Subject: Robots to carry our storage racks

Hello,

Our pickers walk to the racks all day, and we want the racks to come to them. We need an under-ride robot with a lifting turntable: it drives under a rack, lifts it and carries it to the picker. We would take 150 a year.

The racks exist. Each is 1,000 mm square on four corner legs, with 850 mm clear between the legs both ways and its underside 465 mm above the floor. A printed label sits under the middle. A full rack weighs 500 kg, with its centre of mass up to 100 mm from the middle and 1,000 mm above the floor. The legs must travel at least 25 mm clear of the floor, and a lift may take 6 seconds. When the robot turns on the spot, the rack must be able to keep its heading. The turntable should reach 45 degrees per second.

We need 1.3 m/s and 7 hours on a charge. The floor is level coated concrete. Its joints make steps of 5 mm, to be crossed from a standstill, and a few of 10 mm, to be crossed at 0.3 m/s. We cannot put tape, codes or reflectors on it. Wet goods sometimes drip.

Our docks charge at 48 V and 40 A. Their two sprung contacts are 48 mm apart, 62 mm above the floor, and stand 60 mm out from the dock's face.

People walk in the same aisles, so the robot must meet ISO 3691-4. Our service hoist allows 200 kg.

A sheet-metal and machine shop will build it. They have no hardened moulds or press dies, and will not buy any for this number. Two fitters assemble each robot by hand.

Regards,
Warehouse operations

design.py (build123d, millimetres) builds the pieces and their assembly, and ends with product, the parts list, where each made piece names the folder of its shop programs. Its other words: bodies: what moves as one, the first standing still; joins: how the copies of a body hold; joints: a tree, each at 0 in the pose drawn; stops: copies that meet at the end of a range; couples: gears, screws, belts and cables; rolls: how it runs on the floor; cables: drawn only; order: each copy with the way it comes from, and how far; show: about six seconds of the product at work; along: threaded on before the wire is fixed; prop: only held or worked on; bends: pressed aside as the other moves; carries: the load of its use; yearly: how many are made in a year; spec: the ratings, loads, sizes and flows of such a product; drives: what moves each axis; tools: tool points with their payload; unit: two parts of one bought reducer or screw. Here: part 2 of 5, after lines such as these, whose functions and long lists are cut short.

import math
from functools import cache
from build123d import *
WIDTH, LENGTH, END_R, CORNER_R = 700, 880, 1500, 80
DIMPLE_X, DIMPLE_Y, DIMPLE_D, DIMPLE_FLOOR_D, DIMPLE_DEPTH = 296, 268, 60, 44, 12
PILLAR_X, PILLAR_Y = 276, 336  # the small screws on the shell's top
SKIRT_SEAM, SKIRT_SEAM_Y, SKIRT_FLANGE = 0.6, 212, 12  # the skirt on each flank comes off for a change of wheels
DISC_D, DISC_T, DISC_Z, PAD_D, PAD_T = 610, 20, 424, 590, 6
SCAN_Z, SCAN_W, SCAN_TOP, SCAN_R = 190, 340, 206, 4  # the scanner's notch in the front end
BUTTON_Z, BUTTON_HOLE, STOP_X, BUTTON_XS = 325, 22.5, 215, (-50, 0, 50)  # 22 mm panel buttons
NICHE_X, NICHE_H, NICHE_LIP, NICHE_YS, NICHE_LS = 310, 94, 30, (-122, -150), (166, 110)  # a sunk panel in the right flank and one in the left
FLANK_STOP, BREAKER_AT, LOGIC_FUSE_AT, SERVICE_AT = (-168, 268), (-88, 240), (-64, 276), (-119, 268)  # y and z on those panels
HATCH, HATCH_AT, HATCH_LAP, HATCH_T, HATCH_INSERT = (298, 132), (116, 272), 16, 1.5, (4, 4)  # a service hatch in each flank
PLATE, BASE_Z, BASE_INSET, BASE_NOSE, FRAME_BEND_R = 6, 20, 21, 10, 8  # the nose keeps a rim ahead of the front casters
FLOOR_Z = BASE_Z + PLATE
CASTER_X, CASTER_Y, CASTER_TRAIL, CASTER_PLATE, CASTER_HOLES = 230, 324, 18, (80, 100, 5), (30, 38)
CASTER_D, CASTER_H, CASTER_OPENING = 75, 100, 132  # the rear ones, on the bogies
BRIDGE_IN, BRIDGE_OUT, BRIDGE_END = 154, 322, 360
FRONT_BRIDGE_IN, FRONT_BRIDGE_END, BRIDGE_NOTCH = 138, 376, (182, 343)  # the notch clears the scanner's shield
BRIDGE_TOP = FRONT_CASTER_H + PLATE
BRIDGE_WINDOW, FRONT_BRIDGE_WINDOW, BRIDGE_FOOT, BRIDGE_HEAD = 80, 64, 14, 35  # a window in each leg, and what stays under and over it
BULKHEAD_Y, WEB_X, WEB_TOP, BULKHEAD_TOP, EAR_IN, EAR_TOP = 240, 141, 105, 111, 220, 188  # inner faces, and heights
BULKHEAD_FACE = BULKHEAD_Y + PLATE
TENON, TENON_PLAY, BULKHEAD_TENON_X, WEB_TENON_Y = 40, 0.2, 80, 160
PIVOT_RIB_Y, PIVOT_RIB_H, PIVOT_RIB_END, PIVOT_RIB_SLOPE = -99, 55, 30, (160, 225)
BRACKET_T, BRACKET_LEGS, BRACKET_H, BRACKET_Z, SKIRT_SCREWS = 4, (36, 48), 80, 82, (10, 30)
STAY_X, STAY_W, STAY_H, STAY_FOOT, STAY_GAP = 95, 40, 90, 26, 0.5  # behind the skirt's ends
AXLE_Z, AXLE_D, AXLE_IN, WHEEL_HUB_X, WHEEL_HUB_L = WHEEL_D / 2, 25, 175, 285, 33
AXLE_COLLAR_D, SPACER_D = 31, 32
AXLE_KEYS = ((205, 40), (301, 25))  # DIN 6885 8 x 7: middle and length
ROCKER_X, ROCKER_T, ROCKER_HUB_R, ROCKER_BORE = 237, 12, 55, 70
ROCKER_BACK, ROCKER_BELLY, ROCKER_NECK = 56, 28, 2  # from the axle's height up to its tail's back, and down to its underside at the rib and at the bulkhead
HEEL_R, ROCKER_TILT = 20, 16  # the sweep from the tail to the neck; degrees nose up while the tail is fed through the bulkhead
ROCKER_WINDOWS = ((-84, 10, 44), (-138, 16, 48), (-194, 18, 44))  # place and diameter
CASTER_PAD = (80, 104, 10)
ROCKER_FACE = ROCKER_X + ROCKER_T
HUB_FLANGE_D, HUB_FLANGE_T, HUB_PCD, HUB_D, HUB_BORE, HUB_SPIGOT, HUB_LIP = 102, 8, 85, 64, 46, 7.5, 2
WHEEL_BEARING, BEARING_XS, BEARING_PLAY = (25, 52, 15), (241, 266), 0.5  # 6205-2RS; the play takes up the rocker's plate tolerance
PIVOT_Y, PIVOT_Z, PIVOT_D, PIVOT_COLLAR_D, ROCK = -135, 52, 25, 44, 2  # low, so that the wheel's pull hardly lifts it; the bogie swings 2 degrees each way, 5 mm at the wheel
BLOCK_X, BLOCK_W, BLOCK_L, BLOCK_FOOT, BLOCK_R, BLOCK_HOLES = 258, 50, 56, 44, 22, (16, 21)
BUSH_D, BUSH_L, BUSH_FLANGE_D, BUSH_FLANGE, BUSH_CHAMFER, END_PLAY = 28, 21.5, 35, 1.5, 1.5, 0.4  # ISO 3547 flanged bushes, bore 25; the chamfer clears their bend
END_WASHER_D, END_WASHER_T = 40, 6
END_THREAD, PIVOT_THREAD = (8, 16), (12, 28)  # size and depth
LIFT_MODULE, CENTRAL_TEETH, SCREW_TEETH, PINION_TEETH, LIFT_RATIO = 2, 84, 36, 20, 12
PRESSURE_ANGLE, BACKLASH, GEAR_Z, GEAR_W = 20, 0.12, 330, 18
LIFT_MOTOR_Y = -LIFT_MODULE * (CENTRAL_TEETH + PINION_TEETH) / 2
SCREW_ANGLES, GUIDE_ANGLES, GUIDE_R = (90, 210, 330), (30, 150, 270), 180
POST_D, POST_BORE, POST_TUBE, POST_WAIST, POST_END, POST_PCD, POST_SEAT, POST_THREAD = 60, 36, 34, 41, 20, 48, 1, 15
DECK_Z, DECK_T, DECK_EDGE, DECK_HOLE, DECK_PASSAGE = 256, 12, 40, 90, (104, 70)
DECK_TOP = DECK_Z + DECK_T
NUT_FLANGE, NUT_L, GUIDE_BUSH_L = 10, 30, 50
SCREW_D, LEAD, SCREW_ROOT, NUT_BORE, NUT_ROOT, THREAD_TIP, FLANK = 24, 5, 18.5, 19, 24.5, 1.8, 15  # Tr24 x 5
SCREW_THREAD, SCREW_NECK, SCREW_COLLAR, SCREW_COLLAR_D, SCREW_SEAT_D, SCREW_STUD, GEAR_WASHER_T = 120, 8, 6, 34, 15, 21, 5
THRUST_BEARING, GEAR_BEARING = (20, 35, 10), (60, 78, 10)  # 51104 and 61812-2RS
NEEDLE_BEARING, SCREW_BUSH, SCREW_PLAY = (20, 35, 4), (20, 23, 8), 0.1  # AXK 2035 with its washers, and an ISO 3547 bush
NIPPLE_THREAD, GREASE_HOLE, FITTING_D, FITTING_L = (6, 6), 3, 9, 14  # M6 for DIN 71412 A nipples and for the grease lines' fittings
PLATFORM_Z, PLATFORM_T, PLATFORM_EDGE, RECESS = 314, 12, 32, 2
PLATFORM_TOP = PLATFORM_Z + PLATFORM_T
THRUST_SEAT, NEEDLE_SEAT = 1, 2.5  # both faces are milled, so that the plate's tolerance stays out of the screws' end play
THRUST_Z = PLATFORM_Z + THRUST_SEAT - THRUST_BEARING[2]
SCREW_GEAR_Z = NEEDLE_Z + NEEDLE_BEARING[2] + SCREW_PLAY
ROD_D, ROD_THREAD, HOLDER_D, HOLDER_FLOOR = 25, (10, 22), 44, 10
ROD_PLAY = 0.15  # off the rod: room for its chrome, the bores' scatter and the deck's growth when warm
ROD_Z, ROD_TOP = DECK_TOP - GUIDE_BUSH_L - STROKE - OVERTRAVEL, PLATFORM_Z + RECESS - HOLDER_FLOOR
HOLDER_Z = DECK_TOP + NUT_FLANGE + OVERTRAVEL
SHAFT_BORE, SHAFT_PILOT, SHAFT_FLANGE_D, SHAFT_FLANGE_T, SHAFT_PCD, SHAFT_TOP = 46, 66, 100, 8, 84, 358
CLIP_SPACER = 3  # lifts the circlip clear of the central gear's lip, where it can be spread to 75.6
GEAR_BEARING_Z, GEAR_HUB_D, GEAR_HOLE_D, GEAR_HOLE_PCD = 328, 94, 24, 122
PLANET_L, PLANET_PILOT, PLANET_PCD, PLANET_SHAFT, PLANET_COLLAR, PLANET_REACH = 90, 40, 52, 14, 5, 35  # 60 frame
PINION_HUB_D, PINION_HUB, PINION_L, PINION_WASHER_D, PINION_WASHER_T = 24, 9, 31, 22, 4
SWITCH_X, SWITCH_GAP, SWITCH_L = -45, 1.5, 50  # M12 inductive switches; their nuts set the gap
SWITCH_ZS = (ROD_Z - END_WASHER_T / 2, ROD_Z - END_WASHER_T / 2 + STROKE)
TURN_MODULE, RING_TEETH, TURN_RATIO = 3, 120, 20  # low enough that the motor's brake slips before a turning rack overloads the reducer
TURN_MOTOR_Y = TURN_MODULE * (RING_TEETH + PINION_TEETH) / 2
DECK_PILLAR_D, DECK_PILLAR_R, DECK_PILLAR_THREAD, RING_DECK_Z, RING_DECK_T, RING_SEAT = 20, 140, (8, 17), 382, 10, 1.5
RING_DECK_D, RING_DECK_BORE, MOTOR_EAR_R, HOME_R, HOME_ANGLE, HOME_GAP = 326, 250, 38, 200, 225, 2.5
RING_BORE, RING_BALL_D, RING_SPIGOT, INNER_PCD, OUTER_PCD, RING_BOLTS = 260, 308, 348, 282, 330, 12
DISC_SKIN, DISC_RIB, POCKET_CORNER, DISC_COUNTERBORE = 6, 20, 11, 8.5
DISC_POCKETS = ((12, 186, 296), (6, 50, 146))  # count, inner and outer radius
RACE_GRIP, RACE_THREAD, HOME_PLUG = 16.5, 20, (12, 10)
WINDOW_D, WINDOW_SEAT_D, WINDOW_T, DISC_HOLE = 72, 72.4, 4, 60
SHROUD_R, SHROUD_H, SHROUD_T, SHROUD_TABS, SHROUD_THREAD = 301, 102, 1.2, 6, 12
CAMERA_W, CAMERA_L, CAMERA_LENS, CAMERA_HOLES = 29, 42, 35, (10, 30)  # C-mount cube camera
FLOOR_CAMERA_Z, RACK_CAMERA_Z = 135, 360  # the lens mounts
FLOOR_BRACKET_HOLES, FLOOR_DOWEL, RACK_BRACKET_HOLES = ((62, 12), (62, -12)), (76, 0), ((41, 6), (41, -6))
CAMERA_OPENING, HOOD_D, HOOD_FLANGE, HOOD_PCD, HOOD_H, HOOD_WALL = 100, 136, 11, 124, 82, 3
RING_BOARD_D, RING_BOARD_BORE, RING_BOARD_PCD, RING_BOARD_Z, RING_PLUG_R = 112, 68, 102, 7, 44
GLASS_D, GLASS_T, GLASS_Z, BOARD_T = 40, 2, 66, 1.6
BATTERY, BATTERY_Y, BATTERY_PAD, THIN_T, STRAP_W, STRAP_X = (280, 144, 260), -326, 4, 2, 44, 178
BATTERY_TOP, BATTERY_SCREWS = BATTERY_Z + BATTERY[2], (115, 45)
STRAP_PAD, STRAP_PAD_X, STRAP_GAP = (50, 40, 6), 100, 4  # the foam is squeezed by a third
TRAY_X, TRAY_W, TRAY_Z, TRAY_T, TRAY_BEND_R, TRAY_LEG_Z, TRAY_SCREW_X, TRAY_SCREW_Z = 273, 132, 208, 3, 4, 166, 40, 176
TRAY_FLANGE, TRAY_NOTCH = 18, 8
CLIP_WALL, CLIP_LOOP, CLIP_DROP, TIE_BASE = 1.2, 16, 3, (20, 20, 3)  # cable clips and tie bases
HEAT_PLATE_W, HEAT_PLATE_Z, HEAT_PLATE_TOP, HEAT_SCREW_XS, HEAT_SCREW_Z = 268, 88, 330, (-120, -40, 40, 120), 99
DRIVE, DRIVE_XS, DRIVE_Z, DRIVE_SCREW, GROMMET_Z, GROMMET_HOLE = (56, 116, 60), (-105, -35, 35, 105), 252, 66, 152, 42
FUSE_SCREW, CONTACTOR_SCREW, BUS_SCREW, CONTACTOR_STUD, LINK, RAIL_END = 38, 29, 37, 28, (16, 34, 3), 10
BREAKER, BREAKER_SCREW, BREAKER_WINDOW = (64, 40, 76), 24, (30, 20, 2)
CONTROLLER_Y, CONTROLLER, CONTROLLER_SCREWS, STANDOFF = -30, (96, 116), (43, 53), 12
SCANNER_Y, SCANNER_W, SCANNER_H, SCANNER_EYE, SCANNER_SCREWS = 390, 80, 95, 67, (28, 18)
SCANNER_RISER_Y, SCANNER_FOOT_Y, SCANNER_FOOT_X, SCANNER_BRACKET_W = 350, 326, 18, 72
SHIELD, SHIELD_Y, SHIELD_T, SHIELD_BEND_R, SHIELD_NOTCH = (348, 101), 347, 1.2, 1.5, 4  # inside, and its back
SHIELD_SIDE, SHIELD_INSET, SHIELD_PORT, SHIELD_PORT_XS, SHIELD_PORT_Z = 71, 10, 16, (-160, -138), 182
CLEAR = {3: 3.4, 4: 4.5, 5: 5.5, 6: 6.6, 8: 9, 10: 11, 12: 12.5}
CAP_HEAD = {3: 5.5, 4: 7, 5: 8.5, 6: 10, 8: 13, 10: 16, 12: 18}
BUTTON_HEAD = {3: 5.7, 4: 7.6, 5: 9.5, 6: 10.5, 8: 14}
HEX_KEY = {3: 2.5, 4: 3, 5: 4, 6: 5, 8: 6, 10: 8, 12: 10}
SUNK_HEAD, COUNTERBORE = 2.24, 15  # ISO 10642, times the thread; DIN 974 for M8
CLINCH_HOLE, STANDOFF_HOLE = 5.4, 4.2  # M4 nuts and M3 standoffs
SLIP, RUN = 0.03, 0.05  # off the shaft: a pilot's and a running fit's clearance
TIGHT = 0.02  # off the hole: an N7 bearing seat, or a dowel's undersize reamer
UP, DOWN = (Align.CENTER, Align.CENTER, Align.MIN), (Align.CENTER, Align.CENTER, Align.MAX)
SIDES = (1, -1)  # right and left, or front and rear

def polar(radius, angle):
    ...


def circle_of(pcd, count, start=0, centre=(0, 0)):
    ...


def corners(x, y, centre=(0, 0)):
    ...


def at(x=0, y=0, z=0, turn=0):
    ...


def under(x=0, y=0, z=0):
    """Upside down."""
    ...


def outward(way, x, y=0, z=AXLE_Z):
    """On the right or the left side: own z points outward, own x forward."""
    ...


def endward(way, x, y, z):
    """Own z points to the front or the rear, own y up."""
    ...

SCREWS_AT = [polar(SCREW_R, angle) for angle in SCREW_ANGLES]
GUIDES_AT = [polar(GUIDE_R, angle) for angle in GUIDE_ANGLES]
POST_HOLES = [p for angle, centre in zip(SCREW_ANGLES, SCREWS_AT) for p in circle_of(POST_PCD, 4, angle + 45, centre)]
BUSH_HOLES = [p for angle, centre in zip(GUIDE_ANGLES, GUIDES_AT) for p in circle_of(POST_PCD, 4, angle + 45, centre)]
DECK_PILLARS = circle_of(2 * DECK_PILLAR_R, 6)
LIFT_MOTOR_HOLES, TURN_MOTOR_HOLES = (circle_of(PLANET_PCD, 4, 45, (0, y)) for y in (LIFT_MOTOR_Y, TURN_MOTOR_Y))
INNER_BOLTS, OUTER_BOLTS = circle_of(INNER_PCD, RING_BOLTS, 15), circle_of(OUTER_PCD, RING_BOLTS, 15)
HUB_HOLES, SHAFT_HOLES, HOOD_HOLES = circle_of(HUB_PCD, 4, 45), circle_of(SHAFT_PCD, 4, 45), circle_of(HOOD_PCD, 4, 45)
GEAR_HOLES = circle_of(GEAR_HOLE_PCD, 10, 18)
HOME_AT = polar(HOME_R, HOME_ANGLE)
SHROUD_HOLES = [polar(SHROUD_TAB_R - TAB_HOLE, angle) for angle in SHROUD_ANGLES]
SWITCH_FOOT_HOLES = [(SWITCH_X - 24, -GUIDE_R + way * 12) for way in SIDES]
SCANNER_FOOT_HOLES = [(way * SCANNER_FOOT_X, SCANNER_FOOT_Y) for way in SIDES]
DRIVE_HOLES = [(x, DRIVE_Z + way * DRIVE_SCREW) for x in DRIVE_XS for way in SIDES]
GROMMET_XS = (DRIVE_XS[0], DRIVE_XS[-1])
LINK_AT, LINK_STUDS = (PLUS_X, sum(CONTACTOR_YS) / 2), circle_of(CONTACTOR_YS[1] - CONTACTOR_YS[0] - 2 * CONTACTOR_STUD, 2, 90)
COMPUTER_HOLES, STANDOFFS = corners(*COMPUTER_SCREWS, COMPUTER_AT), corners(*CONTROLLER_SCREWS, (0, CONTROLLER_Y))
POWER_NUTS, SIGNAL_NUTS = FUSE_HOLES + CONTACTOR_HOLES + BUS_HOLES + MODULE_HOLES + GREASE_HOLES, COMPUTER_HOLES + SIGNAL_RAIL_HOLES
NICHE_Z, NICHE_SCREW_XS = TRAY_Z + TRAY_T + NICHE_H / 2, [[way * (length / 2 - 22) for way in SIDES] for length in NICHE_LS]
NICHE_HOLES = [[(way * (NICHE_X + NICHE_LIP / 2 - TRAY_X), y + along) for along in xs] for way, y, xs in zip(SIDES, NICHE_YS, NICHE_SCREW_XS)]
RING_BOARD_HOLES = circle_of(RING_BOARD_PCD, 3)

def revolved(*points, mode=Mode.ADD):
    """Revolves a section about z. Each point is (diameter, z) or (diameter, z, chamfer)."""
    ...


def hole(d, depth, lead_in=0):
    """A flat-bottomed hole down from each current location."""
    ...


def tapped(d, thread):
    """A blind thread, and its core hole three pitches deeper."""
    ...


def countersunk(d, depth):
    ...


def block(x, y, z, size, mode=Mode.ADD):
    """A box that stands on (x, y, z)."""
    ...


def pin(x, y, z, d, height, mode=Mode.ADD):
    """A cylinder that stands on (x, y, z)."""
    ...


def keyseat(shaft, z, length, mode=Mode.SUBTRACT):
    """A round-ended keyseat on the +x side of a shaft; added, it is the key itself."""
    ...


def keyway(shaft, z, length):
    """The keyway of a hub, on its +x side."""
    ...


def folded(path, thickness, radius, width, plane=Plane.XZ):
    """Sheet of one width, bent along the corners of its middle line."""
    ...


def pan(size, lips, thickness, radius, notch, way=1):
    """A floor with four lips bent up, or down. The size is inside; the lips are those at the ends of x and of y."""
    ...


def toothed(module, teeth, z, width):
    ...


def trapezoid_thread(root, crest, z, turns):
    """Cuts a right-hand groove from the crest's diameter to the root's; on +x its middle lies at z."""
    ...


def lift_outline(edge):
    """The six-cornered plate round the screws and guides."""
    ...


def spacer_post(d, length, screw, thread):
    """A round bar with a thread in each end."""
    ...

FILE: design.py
BRIDGE_Y = (BULKHEAD_FACE + BRIDGE_END) / 2
BRIDGE_HOLES = {CLEAR[8]: corners(*CASTER_HOLES) + [(DIMPLE_X - CASTER_X, DIMPLE_Y - CASTER_Y)], CLEAR[5]: [(PILLAR_X - CASTER_X, PILLAR_Y - CASTER_Y)]}
REAR_BRIDGE_HOLES = {d: [(x - CASTER_X, way * (y - BRIDGE_Y)) for way in SIDES] for d, x, y in ((CLEAR[8], DIMPLE_X, DIMPLE_Y), (CLEAR[5], PILLAR_X, PILLAR_Y), (6, STRAP_X, -BATTERY_Y))}


def bridge_path(inside):
    inner, outer = inside + PLATE / 2 - CASTER_X, BRIDGE_OUT - PLATE / 2 - CASTER_X
    return [(inner, FLOOR_Z), (inner, BRIDGE_TOP - PLATE / 2), (outer, BRIDGE_TOP - PLATE / 2), (outer, FLOOR_Z)]


def bridge(inside, start, end, window_y, window, holes):
    """A U over a caster."""
    folded(bridge_path(inside), PLATE, FRAME_BEND_R, end - start, Plane.XZ.offset(-(start + end) / 2))
    with BuildSketch(Plane.YZ) as opening:
        with Locations((window_y, FLOOR_Z + BRIDGE_FOOT)):
            RectangleRounded(window, BRIDGE_TOP - BRIDGE_HEAD - FLOOR_Z - BRIDGE_FOOT, 12, align=(Align.CENTER, Align.MIN))
    extrude(opening.sketch, amount=BRIDGE_OUT - inside, both=True, mode=Mode.SUBTRACT)
    for d, spots in holes.items():
        with Locations((0, 0, BRIDGE_TOP)), Locations(spots):
            hole(d, PLATE)


def bridge_notch():
    with BuildSketch() as notch:
        with Locations((BRIDGE_NOTCH[0] - CASTER_X, BRIDGE_NOTCH[1] - CASTER_Y)):
            RectangleRounded(2 * BRIDGE_TOP, BRIDGE_TOP, PLATE, align=(Align.MAX, Align.MIN))
    return notch.sketch


def make_caster_bridge():
    """Front right; the origin is on the floor under the caster's swivel."""
    start = BULKHEAD_FACE - CASTER_Y
    with BuildPart() as front:
        bridge(FRONT_BRIDGE_IN, start, FRONT_BRIDGE_END - CASTER_Y, (start + BRIDGE_NOTCH[1] - CASTER_Y) / 2, FRONT_BRIDGE_WINDOW, BRIDGE_HOLES)
        extrude(bridge_notch(), amount=BRIDGE_TOP, mode=Mode.SUBTRACT)
    return front.part


def make_rear_bridge():
    """Over a bogie's tail, for the shell's posts and the battery's strap. Its holes are doubled, so that it serves on both sides."""
    with BuildPart() as rear:
        bridge(BRIDGE_IN, BULKHEAD_FACE - BRIDGE_Y, BRIDGE_END - BRIDGE_Y, 0, BRIDGE_WINDOW, REAR_BRIDGE_HOLES)
        with BuildSketch(Plane.XY.offset(BRIDGE_TOP)):
            RectangleRounded(64, BRIDGE_WINDOW, 12)
        extrude(amount=-PLATE, mode=Mode.SUBTRACT)
    return rear.part


def make_mirrored_bridge():
    with BuildPart() as front:
        add(make_caster_bridge())
        mirror(about=Plane.XZ, mode=Mode.REPLACE)
    return front.part


BRACKET_PATH, STAY_PATH = ([(foot, BRACKET_T / 2), (BRACKET_T / 2, BRACKET_T / 2), (BRACKET_T / 2, leg)] for foot, leg in (BRACKET_LEGS, (STAY_FOOT, STAY_H)))
BRACKET_THREADS = [outward(-1, 0, y, z) for y, z in corners(*SKIRT_SCREWS, (BULKHEAD_Y - SKIRT_SEAM_Y, 0))]


def make_skirt_bracket():
    """An upright angle on a bulkhead's end, behind a seam of the skirt."""
    with BuildPart() as bracket:
        folded(BRACKET_PATH, BRACKET_T, BRACKET_T, BRACKET_H, Plane.XY)
        with Locations(BRACKET_THREADS):
            hole(4, BRACKET_T)
    return bracket.part


def make_skirt_stay():
    """Backs the skirt against a kick."""
    with BuildPart() as stay:
        folded(STAY_PATH, BRACKET_T, BRACKET_T, STAY_W)
    return stay.part


# ================================================================ Drive units
# Each rocker is a bogie: a drive wheel in front of its pivot, a rear caster behind. The tyres so carry 45% of robot and load, whatever these weigh.
PAD_SLOT = (ROCKER_X + ROCKER_T / 2 - CASTER_X, 0)


PIVOT_AT = (PIVOT_Y, PIVOT_Z - AXLE_Z)


def rocker_blank():
    """The tail is 36 deep where the pad ends, and sweeps down to the neck on a radius that lies clear of the pad's welds."""
    seat, pad_end, tip = CASTER_H + CASTER_PAD[2] - AXLE_Z, CASTER_PAD[1] / 2 - CASTER_Y, -CASTER_Y - TENON
    heel, neck, boss = (pad_end + 2 + HEEL_R, seat), 8 - BULKHEAD_Y, PIVOT_COLLAR_D / 2
    crook = (PIVOT_RIB_Y - 10, -ROCKER_BELLY)
    with BuildSketch() as blank:
        Polygon((0, ROCKER_HUB_R - 10), (neck, ROCKER_BACK), (pad_end, ROCKER_BACK), (tip, seat + 8), (tip, seat), heel, (heel[0], -ROCKER_NECK), (neck, -ROCKER_NECK),
                *[tuple(Vector(PIVOT_AT) + Vector(polar(boss - 1, angle)))[:2] for angle in (240, 335)], crook, (PIVOT_RIB_Y + 10, -ROCKER_BELLY), polar(ROCKER_HUB_R - 1, 250), align=None)
        for corner, radius in ((heel, HEEL_R), (crook, 10)):
            fillet(blank.vertices().sort_by_distance((*corner, 0))[0], radius)
        Circle(ROCKER_HUB_R)
        with Locations(PIVOT_AT):
            Circle(boss)
        with Locations((-CASTER_Y, seat)):
            Rectangle(TENON, CASTER_PAD[2] - 1, align=(Align.CENTER, Align.MAX))
        for x, y, d in ROCKER_WINDOWS:
            with Locations((x, y)):
                Circle(d / 2, mode=Mode.SUBTRACT)
    return blank.sketch


def make_rocker():
    """The origin is on the axle. Both faces are alike, so that it serves on both sides."""
    with BuildPart() as rocker:
        extrude(rocker_blank(), amount=ROCKER_T, dir=(0, 0, 1))
        for d, centre in ((ROCKER_BORE, (0, 0)), (PIVOT_D, PIVOT_AT)):
            with Locations(at(*centre, ROCKER_T), under(*centre)):
                hole(d, ROCKER_T, lead_in=0.5)
        with Locations(HUB_HOLES):
            Hole(CLEAR[8] / 2)
    return rocker.part


def caster_pad_blank():
    with BuildSketch() as blank:
        RectangleRounded(*CASTER_PAD[:2], 6)
        with Locations(PAD_SLOT):
            Rectangle(ROCKER_T + TENON_PLAY, TENON + TENON_PLAY, mode=Mode.SUBTRACT)
    return blank.sketch


def make_caster_pad():
    """Welded under the rocker's tail along both its sides, and not across it; the origin is on the caster's swivel."""
    with BuildPart() as pad:
        extrude(caster_pad_blank(), amount=CASTER_PAD[2])
        with Locations(corners(*CASTER_HOLES)):
            Hole(8 / 2)
    return pad.part


def make_hub_housing():
    """The origin is in the rocker's outer face. Both 6205 bearings slide into its H7 seat from the reducer's side."""
    seat, spigot, lip = WHEEL_BEARING[1], ROCKER_BORE - SLIP, BEARING_XS[1] + WHEEL_BEARING[2] - ROCKER_FACE
    with BuildPart() as housing:
        revolved((seat, -HUB_SPIGOT, 0.8), (spigot, -HUB_SPIGOT, 0.8), (spigot, 0), (HUB_FLANGE_D, 0, 0.5), (HUB_FLANGE_D, HUB_FLANGE_T, 0.5),
                 (HUB_D, HUB_FLANGE_T), (HUB_D, lip + HUB_LIP, 1), (HUB_BORE, lip + HUB_LIP), (HUB_BORE, lip), (seat, lip))
        with Locations(HUB_HOLES):
            Hole(CLEAR[8] / 2)
    return housing.part


AXLE_CLIP, SHAFT_CLIP, GROOVE_PLAY = (23.9, 1.2), (57, 2), 0.1  # DIN 471 for 25 and 60: groove and thickness
AXLE_END = WHEEL_HUB_X + WHEEL_HUB_L - 1


def make_wheel_axle():
    """z is the distance from the robot's middle."""
    slip, seat, collar = AXLE_D - SLIP, AXLE_D + 0.01, BEARING_XS[1] + WHEEL_BEARING[2]
    groove, clip = AXLE_CLIP[0], BEARING_XS[0] - AXLE_CLIP[1] - GROOVE_PLAY
    with BuildPart() as axle:
        revolved((0, AXLE_IN), (slip, AXLE_IN, 1), (slip, clip), (groove, clip), (groove, BEARING_XS[0]), (seat, BEARING_XS[0]), (seat, collar),
                 (AXLE_COLLAR_D, collar), (AXLE_COLLAR_D, WHEEL_HUB_X), (slip, WHEEL_HUB_X), (slip, AXLE_END, 1), (0, AXLE_END))
        for z, length in AXLE_KEYS:
            keyseat(AXLE_D, z, length)
        with Locations((0, 0, AXLE_END)):
            tapped(*END_THREAD)
    return axle.part


def make_bearing_spacer():
    length = BEARING_XS[1] - BEARING_XS[0] - WHEEL_BEARING[2]
    with BuildPart() as spacer:
        revolved((AXLE_D + 0.2, 0, 0.3), (SPACER_D, 0, 0.3), (SPACER_D, length, 0.3), (AXLE_D + 0.2, length, 0.3))
    return spacer.part


def end_cap(d, thickness, screw):
    with BuildPart() as cap:
        revolved((0, 0), (d, 0, 0.5), (d, thickness, 0.5), (0, thickness))
        with Locations((0, 0, thickness)):
            countersunk(screw, thickness)
    return cap.part


def make_end_washer():
    """On the wheel axles and pivot pins, and as the upper stop of the guide rods."""
    return end_cap(END_WASHER_D, END_WASHER_T, 8)


PIN_X, PIN_SHOULDER = ROCKER_X + 1, BLOCK_X - BUSH_FLANGE - END_PLAY / 2
PIN_END = BLOCK_X + BLOCK_W + BUSH_FLANGE + END_PLAY / 2


def make_pivot_pin():
    """z is the distance from the robot's middle."""
    with BuildPart() as pivot:
        revolved((0, PIN_X), (PIVOT_D - SLIP, PIN_X, 0.8), (PIVOT_D - SLIP, ROCKER_FACE), (PIVOT_COLLAR_D, ROCKER_FACE, 0.5), (PIVOT_COLLAR_D, PIN_SHOULDER, 0.5),
                 (PIVOT_D - RUN, PIN_SHOULDER), (PIVOT_D - RUN, PIN_END, 1), (0, PIN_END))
        with Locations(under(z=PIN_X)):
            tapped(*PIVOT_THREAD)
        with Locations((0, 0, PIN_END)):
            tapped(*END_THREAD)
    return pivot.part


def pivot_block_outline():
    with BuildSketch() as outline:
        with Locations((0, FLOOR_Z - PIVOT_Z)):
            Rectangle(BLOCK_L, BLOCK_FOOT, align=(Align.CENTER, Align.MIN))
        Circle(BLOCK_R)
        fillet(outline.vertices().filter_by(lambda v: 1 < abs(v.X) < BLOCK_R and v.Y > 0), 6.5)
    return outline.sketch


def make_pivot_block():
    """The pivot lies along z, the foot toward -y."""
    with BuildPart() as bearing:
        extrude(pivot_block_outline(), amount=BLOCK_W / 2, both=True)
        with Locations(at(z=BLOCK_W / 2), under(z=-BLOCK_W / 2)):
            hole(BUSH_D, BLOCK_W, lead_in=BUSH_CHAMFER)
        with Locations(Plane.XZ.offset(PIVOT_Z - FLOOR_Z)):
            with Locations(corners(*BLOCK_HOLES[::-1])):
                hole(CLEAR[6], BLOCK_FOOT)
            with Locations([(way * BLOCK_HOLES[1], 0) for way in SIDES]):
                hole(6, BLOCK_FOOT)
    return bearing.part


# ================================================================ Lift
POST_L = DECK_Z - FLOOR_Z + POST_SEAT


def make_screw_post():
    foot, taper = POST_D - RUN, POST_D - POST_WAIST
    with BuildPart() as post:
        revolved((POST_TUBE, 0), (foot, 0, 0.4), (foot, POST_END), (POST_WAIST, POST_END + taper), (POST_WAIST, POST_L - POST_END - taper),
                 (foot, POST_L - POST_END), (foot, POST_L, 0.4), (POST_BORE, POST_L, 0.5), (POST_BORE, POST_L - POST_END), (POST_TUBE, POST_L - POST_END - 2))
        with Locations(at(z=POST_L), under()), Locations(circle_of(POST_PCD, 4, 45)):
            tapped(6, POST_THREAD)
    return post.part


GREASE_PORT = endward(-1, 0, -POST_D / 2, NUT_FLANGE / 2)


def flanged_sleeve(bore, length):
    """The body of a lift nut or a guide bush; the origin is under its flange."""
    revolved((bore, -length, 0.8), (POST_BORE - SLIP, -length, 0.8), (POST_BORE - SLIP, 0), (POST_D, 0, 0.5), (POST_D, NUT_FLANGE, 0.5), (bore, NUT_FLANGE, 0.8))
    with Locations(circle_of(POST_PCD, 4, 45)):
        Hole(CLEAR[6] / 2)
    with Locations(GREASE_PORT):
        tapped(*NIPPLE_THREAD)
        hole(GREASE_HOLE, POST_D / 2)


SCREW_TIP = -SCREW_COLLAR - SCREW_NECK - SCREW_THREAD
NUT_GROOVE = -NUT_L - LEAD + (THRUST_Z + SCREW_TIP + LEAD / 2 - DECK_TOP + NUT_L) % LEAD - LEAD


def make_lift_nut(threaded=True):
    with BuildPart() as nut:
        flanged_sleeve(NUT_BORE, NUT_L)
        if threaded:
            trapezoid_thread(NUT_ROOT, NUT_BORE, NUT_GROOVE, (NUT_L + NUT_FLANGE) // LEAD + 3)
    return nut.part


def make_guide_bush():
    with BuildPart() as bush:
        flanged_sleeve(ROD_D, GUIDE_BUSH_L)
    return bush.part


SCREW_SHOULDER, SCREW_SEAT_TOP = SCREW_GEAR_Z - THRUST_Z, GEAR_Z + GEAR_W - THRUST_Z - 0.5
SCREW_KEY = (GEAR_Z + GEAR_W / 2 - THRUST_Z - 1, 14)  # middle and length
SCREW_NECK_D, STUD_RELIEF = SCREW_ROOT - 0.5, (9.4, 3)


def make_lift_screw(threaded=True):
    """The origin is on the collar, under the thrust bearing."""
    journal, seat, top = THRUST_BEARING[0] - RUN, SCREW_SEAT_D - SLIP, SCREW_SEAT_TOP + SCREW_STUD
    neck, (relief, wide) = SCREW_TIP + SCREW_THREAD, STUD_RELIEF
    with BuildPart() as screw:
        revolved((0, SCREW_TIP), (SCREW_D, SCREW_TIP, 3), (SCREW_D, neck), (SCREW_NECK_D, neck), (SCREW_NECK_D, -SCREW_COLLAR), (SCREW_COLLAR_D, -SCREW_COLLAR, 0.5), (SCREW_COLLAR_D, 0, 0.5),
                 (THRUST_BEARING[0] + 0.015, 0), (THRUST_BEARING[0] + 0.015, 4), (journal, 5), (journal, SCREW_SHOULDER), (seat, SCREW_SHOULDER), (seat, SCREW_SEAT_TOP, 0.5), (relief, SCREW_SEAT_TOP),
                 (relief, SCREW_SEAT_TOP + wide), (12, SCREW_SEAT_TOP + wide), (12, top, 1.2), (0, top))
        keyseat(SCREW_SEAT_D, *SCREW_KEY)
        if threaded:
            trapezoid_thread(SCREW_ROOT, SCREW_D, SCREW_TIP - 2 * LEAD, SCREW_THREAD // LEAD + 3)
    return screw.part


def deck_blank():
    with BuildSketch() as blank:
        add(lift_outline(DECK_EDGE))
        Circle(DECK_HOLE / 2, mode=Mode.SUBTRACT)
        with Locations((0, LIFT_MOTOR_Y)):
            RectangleRounded(*DECK_PASSAGE, 8, mode=Mode.SUBTRACT)
    return blank.sketch


def make_guide_deck():
    with BuildPart() as deck:
        extrude(deck_blank(), amount=DECK_T)
        with Locations((0, 0, DECK_T)):
            with Locations(SCREWS_AT + GUIDES_AT):
                hole(POST_BORE, DECK_T, lead_in=0.5)
            for d, spots in ((CLEAR[6], POST_HOLES), (6, BUSH_HOLES), (5, FLOOR_BRACKET_HOLES), (4 - TIGHT, [FLOOR_DOWEL])):
                with Locations(*spots):
                    hole(d, DECK_T)
    return deck.part


def make_guide_rod():
    length = ROD_TOP - ROD_Z
    with BuildPart() as rod:
        revolved((0, 0), (ROD_D - ROD_PLAY, 0, 1), (ROD_D - ROD_PLAY, length, 1), (0, length))
        with Locations((0, 0, length)):
            tapped(*ROD_THREAD)
        with Locations(under()):
            tapped(*END_THREAD)
    return rod.part


def make_rod_holder():
    """A cup on the rod's top; its rim is the lift's lower stop."""
    deep, d = ROD_TOP - HOLDER_Z, HOLDER_D - SLIP
    with BuildPart() as holder:
        revolved((ROD_D, 0, 0.8), (34, 0), (d, deep - 6), (d, deep + HOLDER_FLOOR, 0.5), (CLEAR[10], deep + HOLDER_FLOOR), (CLEAR[10], deep), (ROD_D, deep))
    return holder.part


PILLAR_SEAT_D, THRUST_SEAT_D = DECK_PILLAR_D + 0.1, THRUST_BEARING[1] + 0.2


def platform_blank():
    with BuildSketch() as blank:
        add(lift_outline(PLATFORM_EDGE))
        with Locations([at(*polar(100, angle), turn=angle) for angle in GUIDE_ANGLES[:2]]):
            RectangleRounded(70, 76, 20, mode=Mode.SUBTRACT)
    return blank.sketch


def make_platform():
    with BuildPart() as platform:
        extrude(platform_blank(), amount=PLATFORM_T)
        with Locations((0, 0, PLATFORM_T)):
            with Locations(SCREWS_AT):
                hole(THRUST_SEAT_D, NEEDLE_SEAT)
                with Locations((0, 0, -NEEDLE_SEAT)):
                    hole(SCREW_BUSH[1], PLATFORM_T, lead_in=0.5)
            with Locations(DECK_PILLARS):
                hole(PILLAR_SEAT_D, RECESS)
            with Locations(LIFT_MOTOR_HOLES):
                countersunk(5, PLATFORM_T)
            for d, spots in ((CLEAR[8], DECK_PILLARS), (CLEAR[10], GUIDES_AT), (6, SHAFT_HOLES)):
                with Locations(spots):
                    hole(d, PLATFORM_T)
        for d, depth, spots in ((SHAFT_PILOT, PLATFORM_T, [(0, 0)]), (PLANET_PILOT, PLATFORM_T, [(0, LIFT_MOTOR_Y)]), (THRUST_SEAT_D, THRUST_SEAT, SCREWS_AT), (HOLDER_D, RECESS, GUIDES_AT)):
            with Locations([under(x, y) for x, y in spots]):
                hole(d, depth, lead_in=0.5)
    return platform.part


SHAFT_CLIP_Z = GEAR_BEARING_Z + 2 * GEAR_BEARING[2] + CLIP_SPACER


def make_hollow_shaft():
    """The origin is in the platform's underside. The gear's bearings slide on to an h6 seat."""
    pilot, seat, (groove, wide) = SHAFT_PILOT - SLIP, GEAR_BEARING[0] - 0.01, SHAFT_CLIP
    shoulder, clip, top = (z - PLATFORM_Z for z in (GEAR_BEARING_Z, SHAFT_CLIP_Z, SHAFT_TOP))
    with BuildPart() as shaft:
        revolved((SHAFT_BORE, -SHAFT_FLANGE_T, 1), (SHAFT_FLANGE_D, -SHAFT_FLANGE_T, 0.5), (SHAFT_FLANGE_D, 0, 0.5), (pilot, 0), (pilot, shoulder, 0.5), (seat, shoulder),
                 (seat, clip), (groove, clip), (groove, clip + wide + GROOVE_PLAY), (seat, clip + wide + GROOVE_PLAY), (seat, top, 1), (SHAFT_BORE, top, 1))
        with Locations(SHAFT_HOLES):
            Hole(CLEAR[6] / 2)
        with Locations(*RACK_BRACKET_HOLES):
            hole(4, SHAFT_FLANGE_T)
    return shaft.part


def make_clip_spacer():
    """Between the upper bearing's inner ring and the circlip."""
    return tube(GEAR_BEARING[0] + 0.2, SHAFT_PILOT, CLIP_SPACER, 0.3)


def make_central_gear():
    """The origin is under the hub; both bearings are pressed in from there, up to the lip."""
    seat, deep, rim = GEAR_BEARING[1], 2 * GEAR_BEARING[2], GEAR_Z - GEAR_BEARING_Z
    with BuildPart() as gear:
        toothed(LIFT_MODULE, CENTRAL_TEETH, rim, GEAR_W)
        with Locations(GEAR_HOLES):
            Hole(GEAR_HOLE_D / 2)
        pin(0, 0, 0, GEAR_HUB_D, deep + HUB_LIP)
        with Locations(under()):
            hole(seat - TIGHT, deep, lead_in=0.5)
            hole(seat - 4, deep + HUB_LIP)
    return gear.part


def keyed_gear(module, teeth, bore, hub_d, hub, length):
    with BuildPart() as gear:
        Cylinder(hub_d / 2, hub, align=UP)
        toothed(module, teeth, hub, length - hub)
        with Locations(at(z=length), under()):
            hole(bore, length, lead_in=0.5)
        keyway(bore, 0, length)
    return gear.part

def make_screw_gear():
    return keyed_gear(LIFT_MODULE, SCREW_TEETH, SCREW_SEAT_D, NEEDLE_BEARING[1], GEAR_Z - SCREW_GEAR_Z, GEAR_Z + GEAR_W - SCREW_GEAR_Z)


def make_lift_pinion():
    return keyed_gear(LIFT_MODULE, PINION_TEETH, PLANET_SHAFT, PINION_HUB_D, PINION_HUB, PINION_L)


def make_pinion_washer():
    return end_cap(PINION_WASHER_D, PINION_WASHER_T, 5)


SWITCH_PATH = [(-36, BRACKET_T / 2), (-BRACKET_T / 2, BRACKET_T / 2), (-BRACKET_T / 2, SWITCH_ZS[1] - FLOOR_Z + 22)]


def make_switch_bracket():
    with BuildPart() as bracket:
        folded(SWITCH_PATH, BRACKET_T, FRAME_BEND_R, 44)
        with Locations([(x - SWITCH_X, y + GUIDE_R, BRACKET_T) for x, y in SWITCH_FOOT_HOLES]):
            hole(CLEAR[5], BRACKET_T)
        with BuildSketch(Plane.YZ):
            with Locations([(0, z - FLOOR_Z) for z in SWITCH_ZS]):
                SlotOverall(22, CLEAR[12], rotation=90)
        extrude(amount=-BRACKET_T, mode=Mode.SUBTRACT)
    return bracket.part


# ================================================================ Turntable
def make_deck_pillar():
    return spacer_post(DECK_PILLAR_D, RING_DECK_Z - PLATFORM_TOP + RECESS, *DECK_PILLAR_THREAD)


def ring_deck_blank():
    with BuildSketch() as blank:
        Circle(RING_DECK_D / 2)
        for reach, angle, radius in ((TURN_MOTOR_Y, 90, MOTOR_EAR_R), (HOME_R, HOME_ANGLE, 16)):
            with Locations(at(*polar(reach / 2, angle), turn=angle)):
                SlotCenterToCenter(reach, 2 * radius)
        fillet(blank.vertices().filter_by(lambda v: abs(math.hypot(v.X, v.Y) - RING_DECK_D / 2) < 0.1 and abs(v.Y) > 1), 20)
        Circle(RING_DECK_BORE / 2, mode=Mode.SUBTRACT)
    return blank.sketch


def make_ring_deck():
    with BuildPart() as deck:
        extrude(ring_deck_blank(), amount=RING_DECK_T)
        with Locations((0, 0, RING_DECK_T)):
            hole(RING_BALL_D, RING_SEAT)
            for d, spots in ((8, INNER_BOLTS), (PLANET_PILOT, [(0, TURN_MOTOR_Y)]), (12, [HOME_AT])):
                with Locations(spots):
                    hole(d, RING_DECK_T)
            with Locations(TURN_MOTOR_HOLES):
                countersunk(5, RING_DECK_T)
        with Locations([(x, y, RING_DECK_T - RING_SEAT) for x, y in DECK_PILLARS]):
            countersunk(8, RING_DECK_T)
    return deck.part


def make_turn_pinion():
    return keyed_gear(TURN_MODULE, PINION_TEETH, PLANET_SHAFT, PINION_HUB_D, PINION_HUB, PINION_L)


def disc_pocket(count, inner, outer):
    """One pocket between two ribs; its middle lies on +x."""
    with BuildSketch() as pocket:
        Polygon((0, 0), polar(2 * outer, -180 / count), polar(2 * outer, 180 / count), align=None)
        offset(amount=-DISC_RIB / 2, kind=Kind.INTERSECTION)
        Circle(outer, mode=Mode.INTERSECT)
        with Locations(at(turn=90)):
            Circle(inner, mode=Mode.SUBTRACT)
        fillet(pocket.vertices().filter_by(lambda v: abs(v.Y) > 1), POCKET_CORNER)
    return pocket.sketch


def make_disc():
    with BuildPart() as disc:
        revolved((DISC_HOLE, 0), (DISC_D, 0), (DISC_D, DISC_T, 1), (DISC_HOLE, DISC_T))
        with Locations(under()):  # the slewing ring's pilot
            hole(RING_SPIGOT, RECESS)
        with BuildSketch():
            for pocket in DISC_POCKETS:
                with PolarLocations(0, pocket[0]):
                    add(disc_pocket(*pocket))
        extrude(amount=DISC_T - DISC_SKIN, dir=(0, 0, 1), mode=Mode.SUBTRACT)
        with Locations((0, 0, DISC_T)):
            hole(WINDOW_SEAT_D, WINDOW_T)
            with Locations(OUTER_BOLTS):
                CounterBoreHole(CLEAR[8] / 2, COUNTERBORE / 2, DISC_COUNTERBORE)
        with Locations([under(x, y) for x, y in SHROUD_HOLES]):
            tapped(5, SHROUD_THREAD)
        with Locations(under(*HOME_AT)):  # a steel plug that the home switch finds
            hole(HOME_PLUG[0] - TIGHT, HOME_PLUG[1])
    return disc.part


def make_disc_pad():
    with BuildPart() as pad:
        with BuildSketch():
            Circle(PAD_D / 2)
            Circle(WINDOW_D / 2 + 4, mode=Mode.SUBTRACT)
            with Locations(OUTER_BOLTS):
                Circle(8, mode=Mode.SUBTRACT)
        extrude(amount=PAD_T)
    return pad.part


def make_disc_window():
    with BuildPart() as window:
        Cylinder(WINDOW_D / 2, WINDOW_T, align=UP)
    return window.part


def make_shroud():  # nearly flush with the disc's rim, and still 18 below the roof at full lift, so that no finger gets under the disc
    return tube(2 * SHROUD_R, 2 * (SHROUD_R + SHROUD_T), SHROUD_H)


# ================================================================ Camera mounts
def make_camera_hood():
    neck, throat = GLASS_D + 0.6, GLASS_D - 6
    with BuildPart() as hood:
        revolved((RING_BOARD_D + 2, 0), (HOOD_D, 0), (HOOD_D, HOOD_FLANGE, 1), (RING_BOARD_BORE + 2 * HOOD_WALL, HOOD_FLANGE), (neck + 2 * HOOD_WALL, GLASS_Z - 6),
                 (neck + 2 * HOOD_WALL, HOOD_H), (neck, HOOD_H, 1), (neck, GLASS_Z), (throat, GLASS_Z), (throat, GLASS_Z - 3), (RING_BOARD_BORE, RING_BOARD_Z), (RING_BOARD_D + 2, RING_BOARD_Z))
        for x, y in RING_BOARD_HOLES:
            pin(x, y, HOOD_FLANGE, 8, 6)
        with Locations([under(x, y, RING_BOARD_Z) for x, y in RING_BOARD_HOLES]):
            hole(2.3, HOOD_FLANGE)
        with Locations(HOOD_HOLES):
            Hole(CLEAR[4] / 2)
        block(-RING_PLUG_R - 1, 0, 0, (10, 12, HOOD_FLANGE + 6), Mode.SUBTRACT)  # the light ring's plug
    return hood.part


def make_ring_board():
    with BuildPart() as board:
        with BuildSketch():
            Circle(RING_BOARD_D / 2)
            Circle(RING_BOARD_BORE / 2, mode=Mode.SUBTRACT)
            with Locations(RING_BOARD_HOLES):
                Circle(1.6, mode=Mode.SUBTRACT)
        extrude(amount=BOARD_T)
    return board.part


def camera_bracket(path, thickness, width, foot_holes, camera_zs):
    with BuildPart() as bracket:
        folded(path, thickness, thickness, width)
        for d, spot in foot_holes:
            with Locations(spot):
                Hole(d / 2, 2 * thickness)
        with Locations([outward(-1, -CAMERA_W / 2, 0, z) for z in camera_zs]):
            hole(CLEAR[3], thickness)
    return bracket.part


FLOOR_BRACKET_PATH = [(FLOOR_DOWEL[0] + 9, TRAY_T / 2), ((CAMERA_W + TRAY_T) / 2, TRAY_T / 2), ((CAMERA_W + TRAY_T) / 2, FLOOR_CAMERA_Z + 2 - DECK_TOP)]
RACK_BRACKET_Z = PLATFORM_Z - SHAFT_FLANGE_T
RACK_BRACKET_PATH = [(SHAFT_FLANGE_D / 2, -THIN_T / 2), ((CAMERA_W + THIN_T) / 2, -THIN_T / 2), ((CAMERA_W + THIN_T) / 2, RACK_CAMERA_Z - 2 - RACK_BRACKET_Z)]


def make_floor_camera_bracket():
    """Hangs from the guide deck's top."""
    holes = [(CLEAR[5], spot) for spot in FLOOR_BRACKET_HOLES] + [(4, FLOOR_DOWEL)]
    return camera_bracket(FLOOR_BRACKET_PATH, TRAY_T, 42, holes, [FLOOR_CAMERA_Z + z - DECK_TOP for z in CAMERA_HOLES])


def make_rack_camera_bracket():
    """Stands up inside the hollow shaft, from under its flange."""
    holes = [(CLEAR[4], spot) for spot in RACK_BRACKET_HOLES]
    return camera_bracket(RACK_BRACKET_PATH, THIN_T, 24, holes, [RACK_CAMERA_Z - z - RACK_BRACKET_Z for z in CAMERA_HOLES])


# ================================================================ Trays and mounts for the electrics
SIDE_TRAY = dict(size=(TRAY_W - 2 * TRAY_T, 2 * BULKHEAD_FACE), lips=(TRAY_FLANGE, TRAY_Z - TRAY_LEG_Z), thickness=TRAY_T, radius=TRAY_BEND_R, notch=TRAY_NOTCH)
POWER_TRAY_HOLES = {CLINCH_HOLE: POWER_NUTS, CLEAR[4]: NICHE_HOLES[0]}
SIGNAL_TRAY_HOLES = {CLINCH_HOLE: SIGNAL_NUTS, CLEAR[4]: NICHE_HOLES[1], STANDOFF_HOLE: STANDOFFS}


def side_tray(holes):
    """The origin is in the middle of its top."""
    with BuildPart() as tray:
        pan(**SIDE_TRAY, way=-1)
        for d, spots in holes.items():
            with Locations(spots):
                hole(d, TRAY_T)
        with Locations([endward(way, side * TRAY_SCREW_X, way * (BULKHEAD_FACE + TRAY_T), TRAY_SCREW_Z - TRAY_Z) for way in SIDES for side in SIDES]):
            hole(CLEAR[6], TRAY_T)
    return tray.part


def make_power_tray():
    return side_tray(POWER_TRAY_HOLES)


def make_signal_tray():
    return side_tray(SIGNAL_TRAY_HOLES)


NICHE_PANS = [dict(size=(length, NICHE_H), lips=(NICHE_LIP, NICHE_LIP), thickness=TRAY_T, radius=TRAY_BEND_R, notch=TRAY_NOTCH) for length in NICHE_LS]
NICHE_NUTS = [[endward(1, x, -NICHE_H / 2, NICHE_LIP / 2) for x in xs] for xs in NICHE_SCREW_XS]


def on_niche(k, y, z):
    """A place on the right (0) or the left (1) panel, in the panel's own x and y."""
    return SIDES[k] * (y - NICHE_YS[k]), z - NICHE_Z


BREAKER_HOLES = circle_of(2 * BREAKER_SCREW, 2, 0, on_niche(0, *BREAKER_AT))


def niche_cut_outs(k):
    with BuildSketch() as cut_outs:
        with Locations([on_niche(k, *place) for place in (FLANK_STOP, (LOGIC_FUSE_AT, SERVICE_AT)[k])]):
            Circle(BUTTON_HOLE / 2)
        if k == 0:
            with Locations(on_niche(k, *BREAKER_AT)):
                RectangleRounded(*BREAKER_WINDOW)
            with Locations(BREAKER_HOLES):
                Circle(CLEAR[4] / 2)
    return cut_outs.sketch


def niche(k):
    """A box that stands on a tray, open to a window in the shell. Its back lies on z = 0; what it holds stays inside the shell's line."""
    with BuildPart() as panel:
        pan(**NICHE_PANS[k])
        extrude(niche_cut_outs(k), amount=TRAY_T, mode=Mode.SUBTRACT)
        with Locations(NICHE_NUTS[k]):
            hole(CLINCH_HOLE, TRAY_T)
    return panel.part


def make_power_panel():
    return niche(0)


def make_signal_panel():
    return niche(1)


def make_contactor_link():
    """From the first contactor's outlet to the second's inlet."""
    with BuildPart() as link:
        with BuildSketch():
            RectangleRounded(*LINK[:2], 3)
            with Locations(LINK_STUDS):
                Circle(CLEAR[6] / 2, mode=Mode.SUBTRACT)
        extrude(amount=LINK[2])
    return link.part


def heat_plate_blank():
    """y is the height above the floor."""
    with BuildSketch() as blank:
        with Locations((0, HEAT_PLATE_Z)):
            RectangleRounded(HEAT_PLATE_W, HEAT_PLATE_TOP - HEAT_PLATE_Z, 6, align=(Align.CENTER, Align.MIN))
        with Locations([(x, HEAT_SCREW_Z) for x in HEAT_SCREW_XS]):
            Circle(CLEAR[6] / 2, mode=Mode.SUBTRACT)
        with Locations([(x, GROMMET_Z) for x in GROMMET_XS]):
            Circle(GROMMET_HOLE / 2, mode=Mode.SUBTRACT)
    return blank.sketch


def make_heat_plate():
    with BuildPart() as plate:
        extrude(heat_plate_blank(), amount=PLATE)
        with Locations(DRIVE_HOLES):
            Hole(4 / 2)
    return plate.part


BATTERY_TRAY = dict(size=(BATTERY[0] + 1, BATTERY[1] + 1), lips=(40, 40), thickness=THIN_T, radius=THIN_T, notch=10)
STRAP_SIDE = BATTERY[0] / 2 + 3 + BRACKET_T / 2
STRAP_HALF = [(STRAP_X + 11, BRACKET_T / 2), (STRAP_SIDE, BRACKET_T / 2), (STRAP_SIDE, BATTERY_TOP + STRAP_GAP - BRIDGE_TOP + BRACKET_T / 2)]
STRAP_PATH = [(-x, z) for x, z in STRAP_HALF] + STRAP_HALF[::-1]


def make_battery_tray():
    with BuildPart() as tray:
        pan(**BATTERY_TRAY)
        with Locations(corners(*BATTERY_SCREWS)):
            Hole(CLEAR[5] / 2)
    return tray.part


def make_battery_pad():
    with BuildPart() as pad:
        with BuildSketch():
            RectangleRounded(BATTERY[0] - 6, BATTERY[1] - 6, 5)
            with Locations(corners(*BATTERY_SCREWS)):
                Circle(7, mode=Mode.SUBTRACT)
        extrude(amount=BATTERY_PAD)
    return pad.part


def make_battery_strap():
    with BuildPart() as strap:
        folded(STRAP_PATH, BRACKET_T, FRAME_BEND_R, STRAP_W)
        with Locations([(way * STRAP_X, 0, BRACKET_T) for way in SIDES]):
            hole(CLEAR[6], BRACKET_T)
    return strap.part


def make_strap_pad():
    """Drawn at its free thickness."""
    with BuildPart() as pad:
        with BuildSketch():
            RectangleRounded(*STRAP_PAD[:2], 5)
        extrude(amount=STRAP_PAD[2])
    return pad.part


SCANNER_Z = SCAN_Z - SCANNER_EYE
SCANNER_SEAT, SCANNER_HOLES = SCANNER_Z - SHIELD_T, corners(*SCANNER_SCREWS, (0, SCANNER_Y))
SCANNER_PATH = [(SCANNER_FOOT_Y - 12, FLOOR_Z + BRACKET_T / 2), (SCANNER_RISER_Y, FLOOR_Z + BRACKET_T / 2),
                (SCANNER_RISER_Y, SCANNER_SEAT - BRACKET_T / 2), (SCANNER_Y + SCANNER_SCREWS[1] + 10, SCANNER_SEAT - BRACKET_T / 2)]
SHIELD_PAN = dict(size=SHIELD, lips=(SHIELD_SIDE, LENGTH / 2 - SHIELD_INSET - SHIELD_Y), thickness=SHIELD_T, radius=SHIELD_BEND_R, notch=SHIELD_NOTCH)
SHIELD_PORTS = [(-x, SHIELD_PORT_Z - SCANNER_Z - SHIELD[1] / 2) for x in SHIELD_PORT_XS]


def make_scanner_bracket():
    with BuildPart() as bracket:
        folded(SCANNER_PATH, BRACKET_T, FRAME_BEND_R, SCANNER_BRACKET_W, Plane.YZ)
        with BuildSketch(Plane.XY.offset(FLOOR_Z)):  # slots, to aim the scanner
            with Locations(SCANNER_FOOT_HOLES):
                SlotOverall(9, CLEAR[5], rotation=90)
        extrude(amount=BRACKET_T, mode=Mode.SUBTRACT)
        with Locations([(x, y, SCANNER_SEAT) for x, y in SCANNER_HOLES]):
            hole(CLEAR[5], BRACKET_T)
    return bracket.part


def make_scanner_shield():
    """A box round the scanner that shuts the shell's notch against fingers and stray light. Its back lies on z = 0; lid and floor follow the shell's bulge."""
    with BuildPart() as shield:
        pan(**SHIELD_PAN)
        with Locations((0, 0, LENGTH / 2 - END_R - SHIELD_Y)):
            Cylinder(END_R - SHIELD_INSET, 2 * SHIELD[1], rotation=(90, 0, 0), mode=Mode.INTERSECT)
        with Locations([(x, y, SHIELD_T) for x, y in SHIELD_PORTS]):
            hole(SHIELD_PORT, SHIELD_T)
        with Locations([endward(1, x, -SHIELD[1] / 2, y - SHIELD_Y) for x, y in SCANNER_HOLES]):
            hole(CLEAR[5], SHIELD_T)
    return shield.part


def make_controller_board():
    with BuildPart() as board:
        with BuildSketch():
            Rectangle(*CONTROLLER)
            with Locations(corners(*CONTROLLER_SCREWS)):
                Circle(1.6, mode=Mode.SUBTRACT)
        extrude(amount=BOARD_T)
    return board.part


# ================================================================ Standard parts
def tube(bore, d, length, edge=0):
    with BuildPart() as ring:
        revolved(*[(*p, edge) if edge else p for p in ((bore, 0), (d, 0), (d, length), (bore, length))])
    return ring.part


def hexagon(across, z, height, mode=Mode.ADD):
    with BuildSketch(Plane.XY.offset(z)) as flats:
        RegularPolygon(across / 2, 6, major_radius=False)
    extrude(flats.sketch, amount=height, mode=mode)


@cache
def make_cap_screw(d, length):  # ISO 4762
    with BuildPart() as screw:
        revolved((0, -length), (d, -length, 0.1 * d), (d, 0), (CAP_HEAD[d], 0), (CAP_HEAD[d], d, 0.1 * d), (0, d))
        hexagon(HEX_KEY[d], 0.45 * d, d, Mode.SUBTRACT)
    return screw.part


@cache
def make_button_screw(d, length):  # ISO 7380
    head, height = BUTTON_HEAD[d] / 2, 0.55 * d
    with BuildPart() as screw:
        with BuildSketch(Plane.XZ):
            with BuildLine():
                Polyline((0.4 * d, height), (0, height), (0, -length), (d / 2, -length), (d / 2, 0), (head, 0), (head, 0.1 * d))
                RadiusArc((head, 0.1 * d), (0.4 * d, height), -1.2 * d)
            make_face()
        revolve(axis=Axis.Z)
        hexagon(0.6 * d, 0.2 * d, d, Mode.SUBTRACT)
    return screw.part


@cache
def make_sunk_screw(d, length):  # ISO 10642
    with BuildPart() as screw:
        revolved((0, -length), (d, -length, 0.1 * d), (d, (1 - SUNK_HEAD) * d / 2), (SUNK_HEAD * d, 0), (0, 0))
        hexagon(0.6 * d, -0.4 * d, d, Mode.SUBTRACT)
    return screw.part


def make_tapping_screw():  # 2.9 x 9.5, pan head
    with BuildPart() as screw:
        revolved((0, -9.5), (0.6, -9.5), (2.9, -7.2), (2.9, 0), (5.5, 0), (5.5, 2.4, 1), (0, 2.4))
    return screw.part


@cache
def make_nut(d, across, height, collar=0):
    with BuildPart() as nut:
        hexagon(across, 0, height)
        if collar:
            pin(0, 0, height, across - 1, collar)
        Hole(d / 2)
    return nut.part


def make_clinch_nut():  # M4
    with BuildPart() as nut:
        revolved((4, -0.9), (CLINCH_HOLE, -0.9), (CLINCH_HOLE, 0), (7.9, 0), (7.9, 2), (4, 2))
    return nut.part


def make_insert():  # M3, set hot
    d, length = HATCH_INSERT
    with BuildPart() as insert:
        revolved((3, -length), (d, -length), (d, 0), (3, 0))
    return insert.part


def make_dowel(d, length):  # ISO 2338
    with BuildPart() as dowel:
        revolved((0, 0), (d, 0, 0.1 * d), (d, length, 0.1 * d), (0, length))
    return dowel.part


def make_key(shaft, length):  # DIN 6885 A, as it lies in its shaft
    with BuildPart() as key:
        keyseat(shaft, 0, length, Mode.ADD)
    return key.part


def make_circlip(groove, thickness, back, lug):  # DIN 471
    with BuildPart() as clip:
        with BuildSketch():
            with Locations((back / 4, 0)):
                Circle(groove / 2 + 0.75 * back)
            with Locations((-(groove + lug) / 2 + 0.5, 0)):
                RectangleRounded(lug, 2 * lug + 3, lug / 4)
            Circle(groove / 2, mode=Mode.SUBTRACT)
            with Locations((-groove / 2, 0)):
                Rectangle(groove, 3, mode=Mode.SUBTRACT)
            with Locations([(-(groove + lug) / 2 + 0.5, way * (lug + 3) / 2) for way in SIDES]):
                Circle(lug / 6, mode=Mode.SUBTRACT)
        extrude(amount=thickness)
    return clip.part


def bearing_split(bore, d):
    return bore + 0.32 * (d - bore)


def make_inner_ring(bore, d, width):
    return tube(bore, bearing_split(bore, d), width, 0.5)


def make_outer_ring(bore, d, width):
    """With its balls, and its seals set back from the faces."""
    inside, lip = bearing_split(bore, d) + 0.1, d - 0.3 * (d - bore)
    with BuildPart() as ring:
        revolved((inside, 0.4), (lip, 0.4), (lip, 0), (d, 0, 0.5), (d, width, 0.5), (lip, width), (lip, width - 0.4), (inside, width - 0.4))
    return ring.part


def make_thrust_washer():
    return tube(*THRUST_BEARING[:2], 3, 0.4)


def make_thrust_race():
    """The housing washer with the ball cage under it."""
    bore, d, height = THRUST_BEARING
    with BuildPart() as race:
        revolved((bore + 2, 3), (d - 2, 3), (d - 2, height - 3), (d, height - 3), (d, height, 0.4), (bore + 1, height), (bore + 1, height - 3), (bore + 2, height - 3))
    return race.part


def make_flanged_bush():
    """The origin is under the flange."""
    d, end = BUSH_D + 2 * TIGHT, BUSH_FLANGE - BUSH_L
    with BuildPart() as bush:
        revolved((PIVOT_D, end, 0.3), (d, end, 0.5), (d, 0, 1), (BUSH_FLANGE_D, 0), (BUSH_FLANGE_D, BUSH_FLANGE), (PIVOT_D, BUSH_FLANGE, 1))
    return bush.part


def make_grease_nipple():  # DIN 71412 A, M6
    with BuildPart() as nipple:
        revolved((2, -5), (6, -5, 0.5), (6, 0), (4.5, 3), (4.5, 6), (6.5, 8), (4.5, 10.5), (2, 10.5))
        hexagon(7, 0, 3)
    return nipple.part


def make_grease_fitting():  # push-in for 4 mm tube, M6, tightened by its inner hexagon
    with BuildPart() as fitting:
        revolved((0, -5), (6, -5, 0.5), (6, 0), (FITTING_D, 0), (FITTING_D, FITTING_L, 1), (4, FITTING_L), (4, 2), (0, 2))
        hexagon(2.5, -5, 7, Mode.SUBTRACT)
    return fitting.part


def make_grommet(d, wall):
    with BuildPart() as grommet:
        revolved((d - 5, -2), (d + 4, -2), (d + 4, 0), (d, 0), (d, wall), (d + 4, wall), (d + 4, wall + 2), (d - 5, wall + 2))
    return grommet.part


def clip_loop(edge):
    """The middle of a clip's tie."""
    return -(edge + CLIP_LOOP) / 2 - CLIP_WALL - 0.5, 0, -CLIP_DROP


def make_edge_clip(edge):
    """It sits on a plate's edge that runs along y."""
    with BuildPart() as clip:
        block(0, 0, -9, (edge + 2 * CLIP_WALL, 14, 9 + CLIP_WALL))
        with Locations(clip_loop(edge)):
            Cylinder(CLIP_LOOP / 2 + CLIP_WALL, 5, rotation=(90, 0, 0))
            Cylinder(CLIP_LOOP / 2, 5, rotation=(90, 0, 0), mode=Mode.SUBTRACT)
        block(0, 0, -9, (edge, 14, 9), Mode.SUBTRACT)
    return clip.part


TIE_Z = TIE_BASE[2] + CLIP_LOOP / 2 + 0.2


def make_tie_base():
    """A self-adhesive pad with its tie, for cables along y."""
    with BuildPart() as base:
        Box(*TIE_BASE, align=UP)
        with Locations((0, 0, TIE_Z)):
            Cylinder(CLIP_LOOP / 2 + CLIP_WALL, 5, rotation=(90, 0, 0))
            Cylinder(CLIP_LOOP / 2, 5, rotation=(90, 0, 0), mode=Mode.SUBTRACT)
    return base.part


# ================================================================ Bought units: running gear
def make_caster_plate(height):
    wide, long, thick = CASTER_PLATE
    with BuildPart() as plate:
        with BuildSketch(Plane.XY.offset(height)):
            RectangleRounded(wide, long, 8)
            with Locations(corners(*CASTER_HOLES)):
                Circle(CLEAR[8] / 2, mode=Mode.SUBTRACT)
        extrude(amount=-thick)
        revolved((20.1, height - 13), (64, height - 13, 2), (64, height - thick), (20.1, height - thick))
    return plate.part


def make_caster_fork(d, height):
    head = height - 23
    with BuildPart() as fork:
        revolved((0, head), (64, head, 3), (64, head + 9.9), (20, head + 9.9), (20, head + 17.5), (0, head + 17.5))
        with BuildSketch(Plane.YZ):
            Polygon((-28, head + 1), (-CASTER_TRAIL - 14, d / 2), (-CASTER_TRAIL + 14, d / 2), (26, head + 1), align=None)
            with Locations((-CASTER_TRAIL, d / 2)):
                Circle(14)
                Circle(6.05, mode=Mode.SUBTRACT)
        extrude(amount=5.5, both=True)
    return fork.part
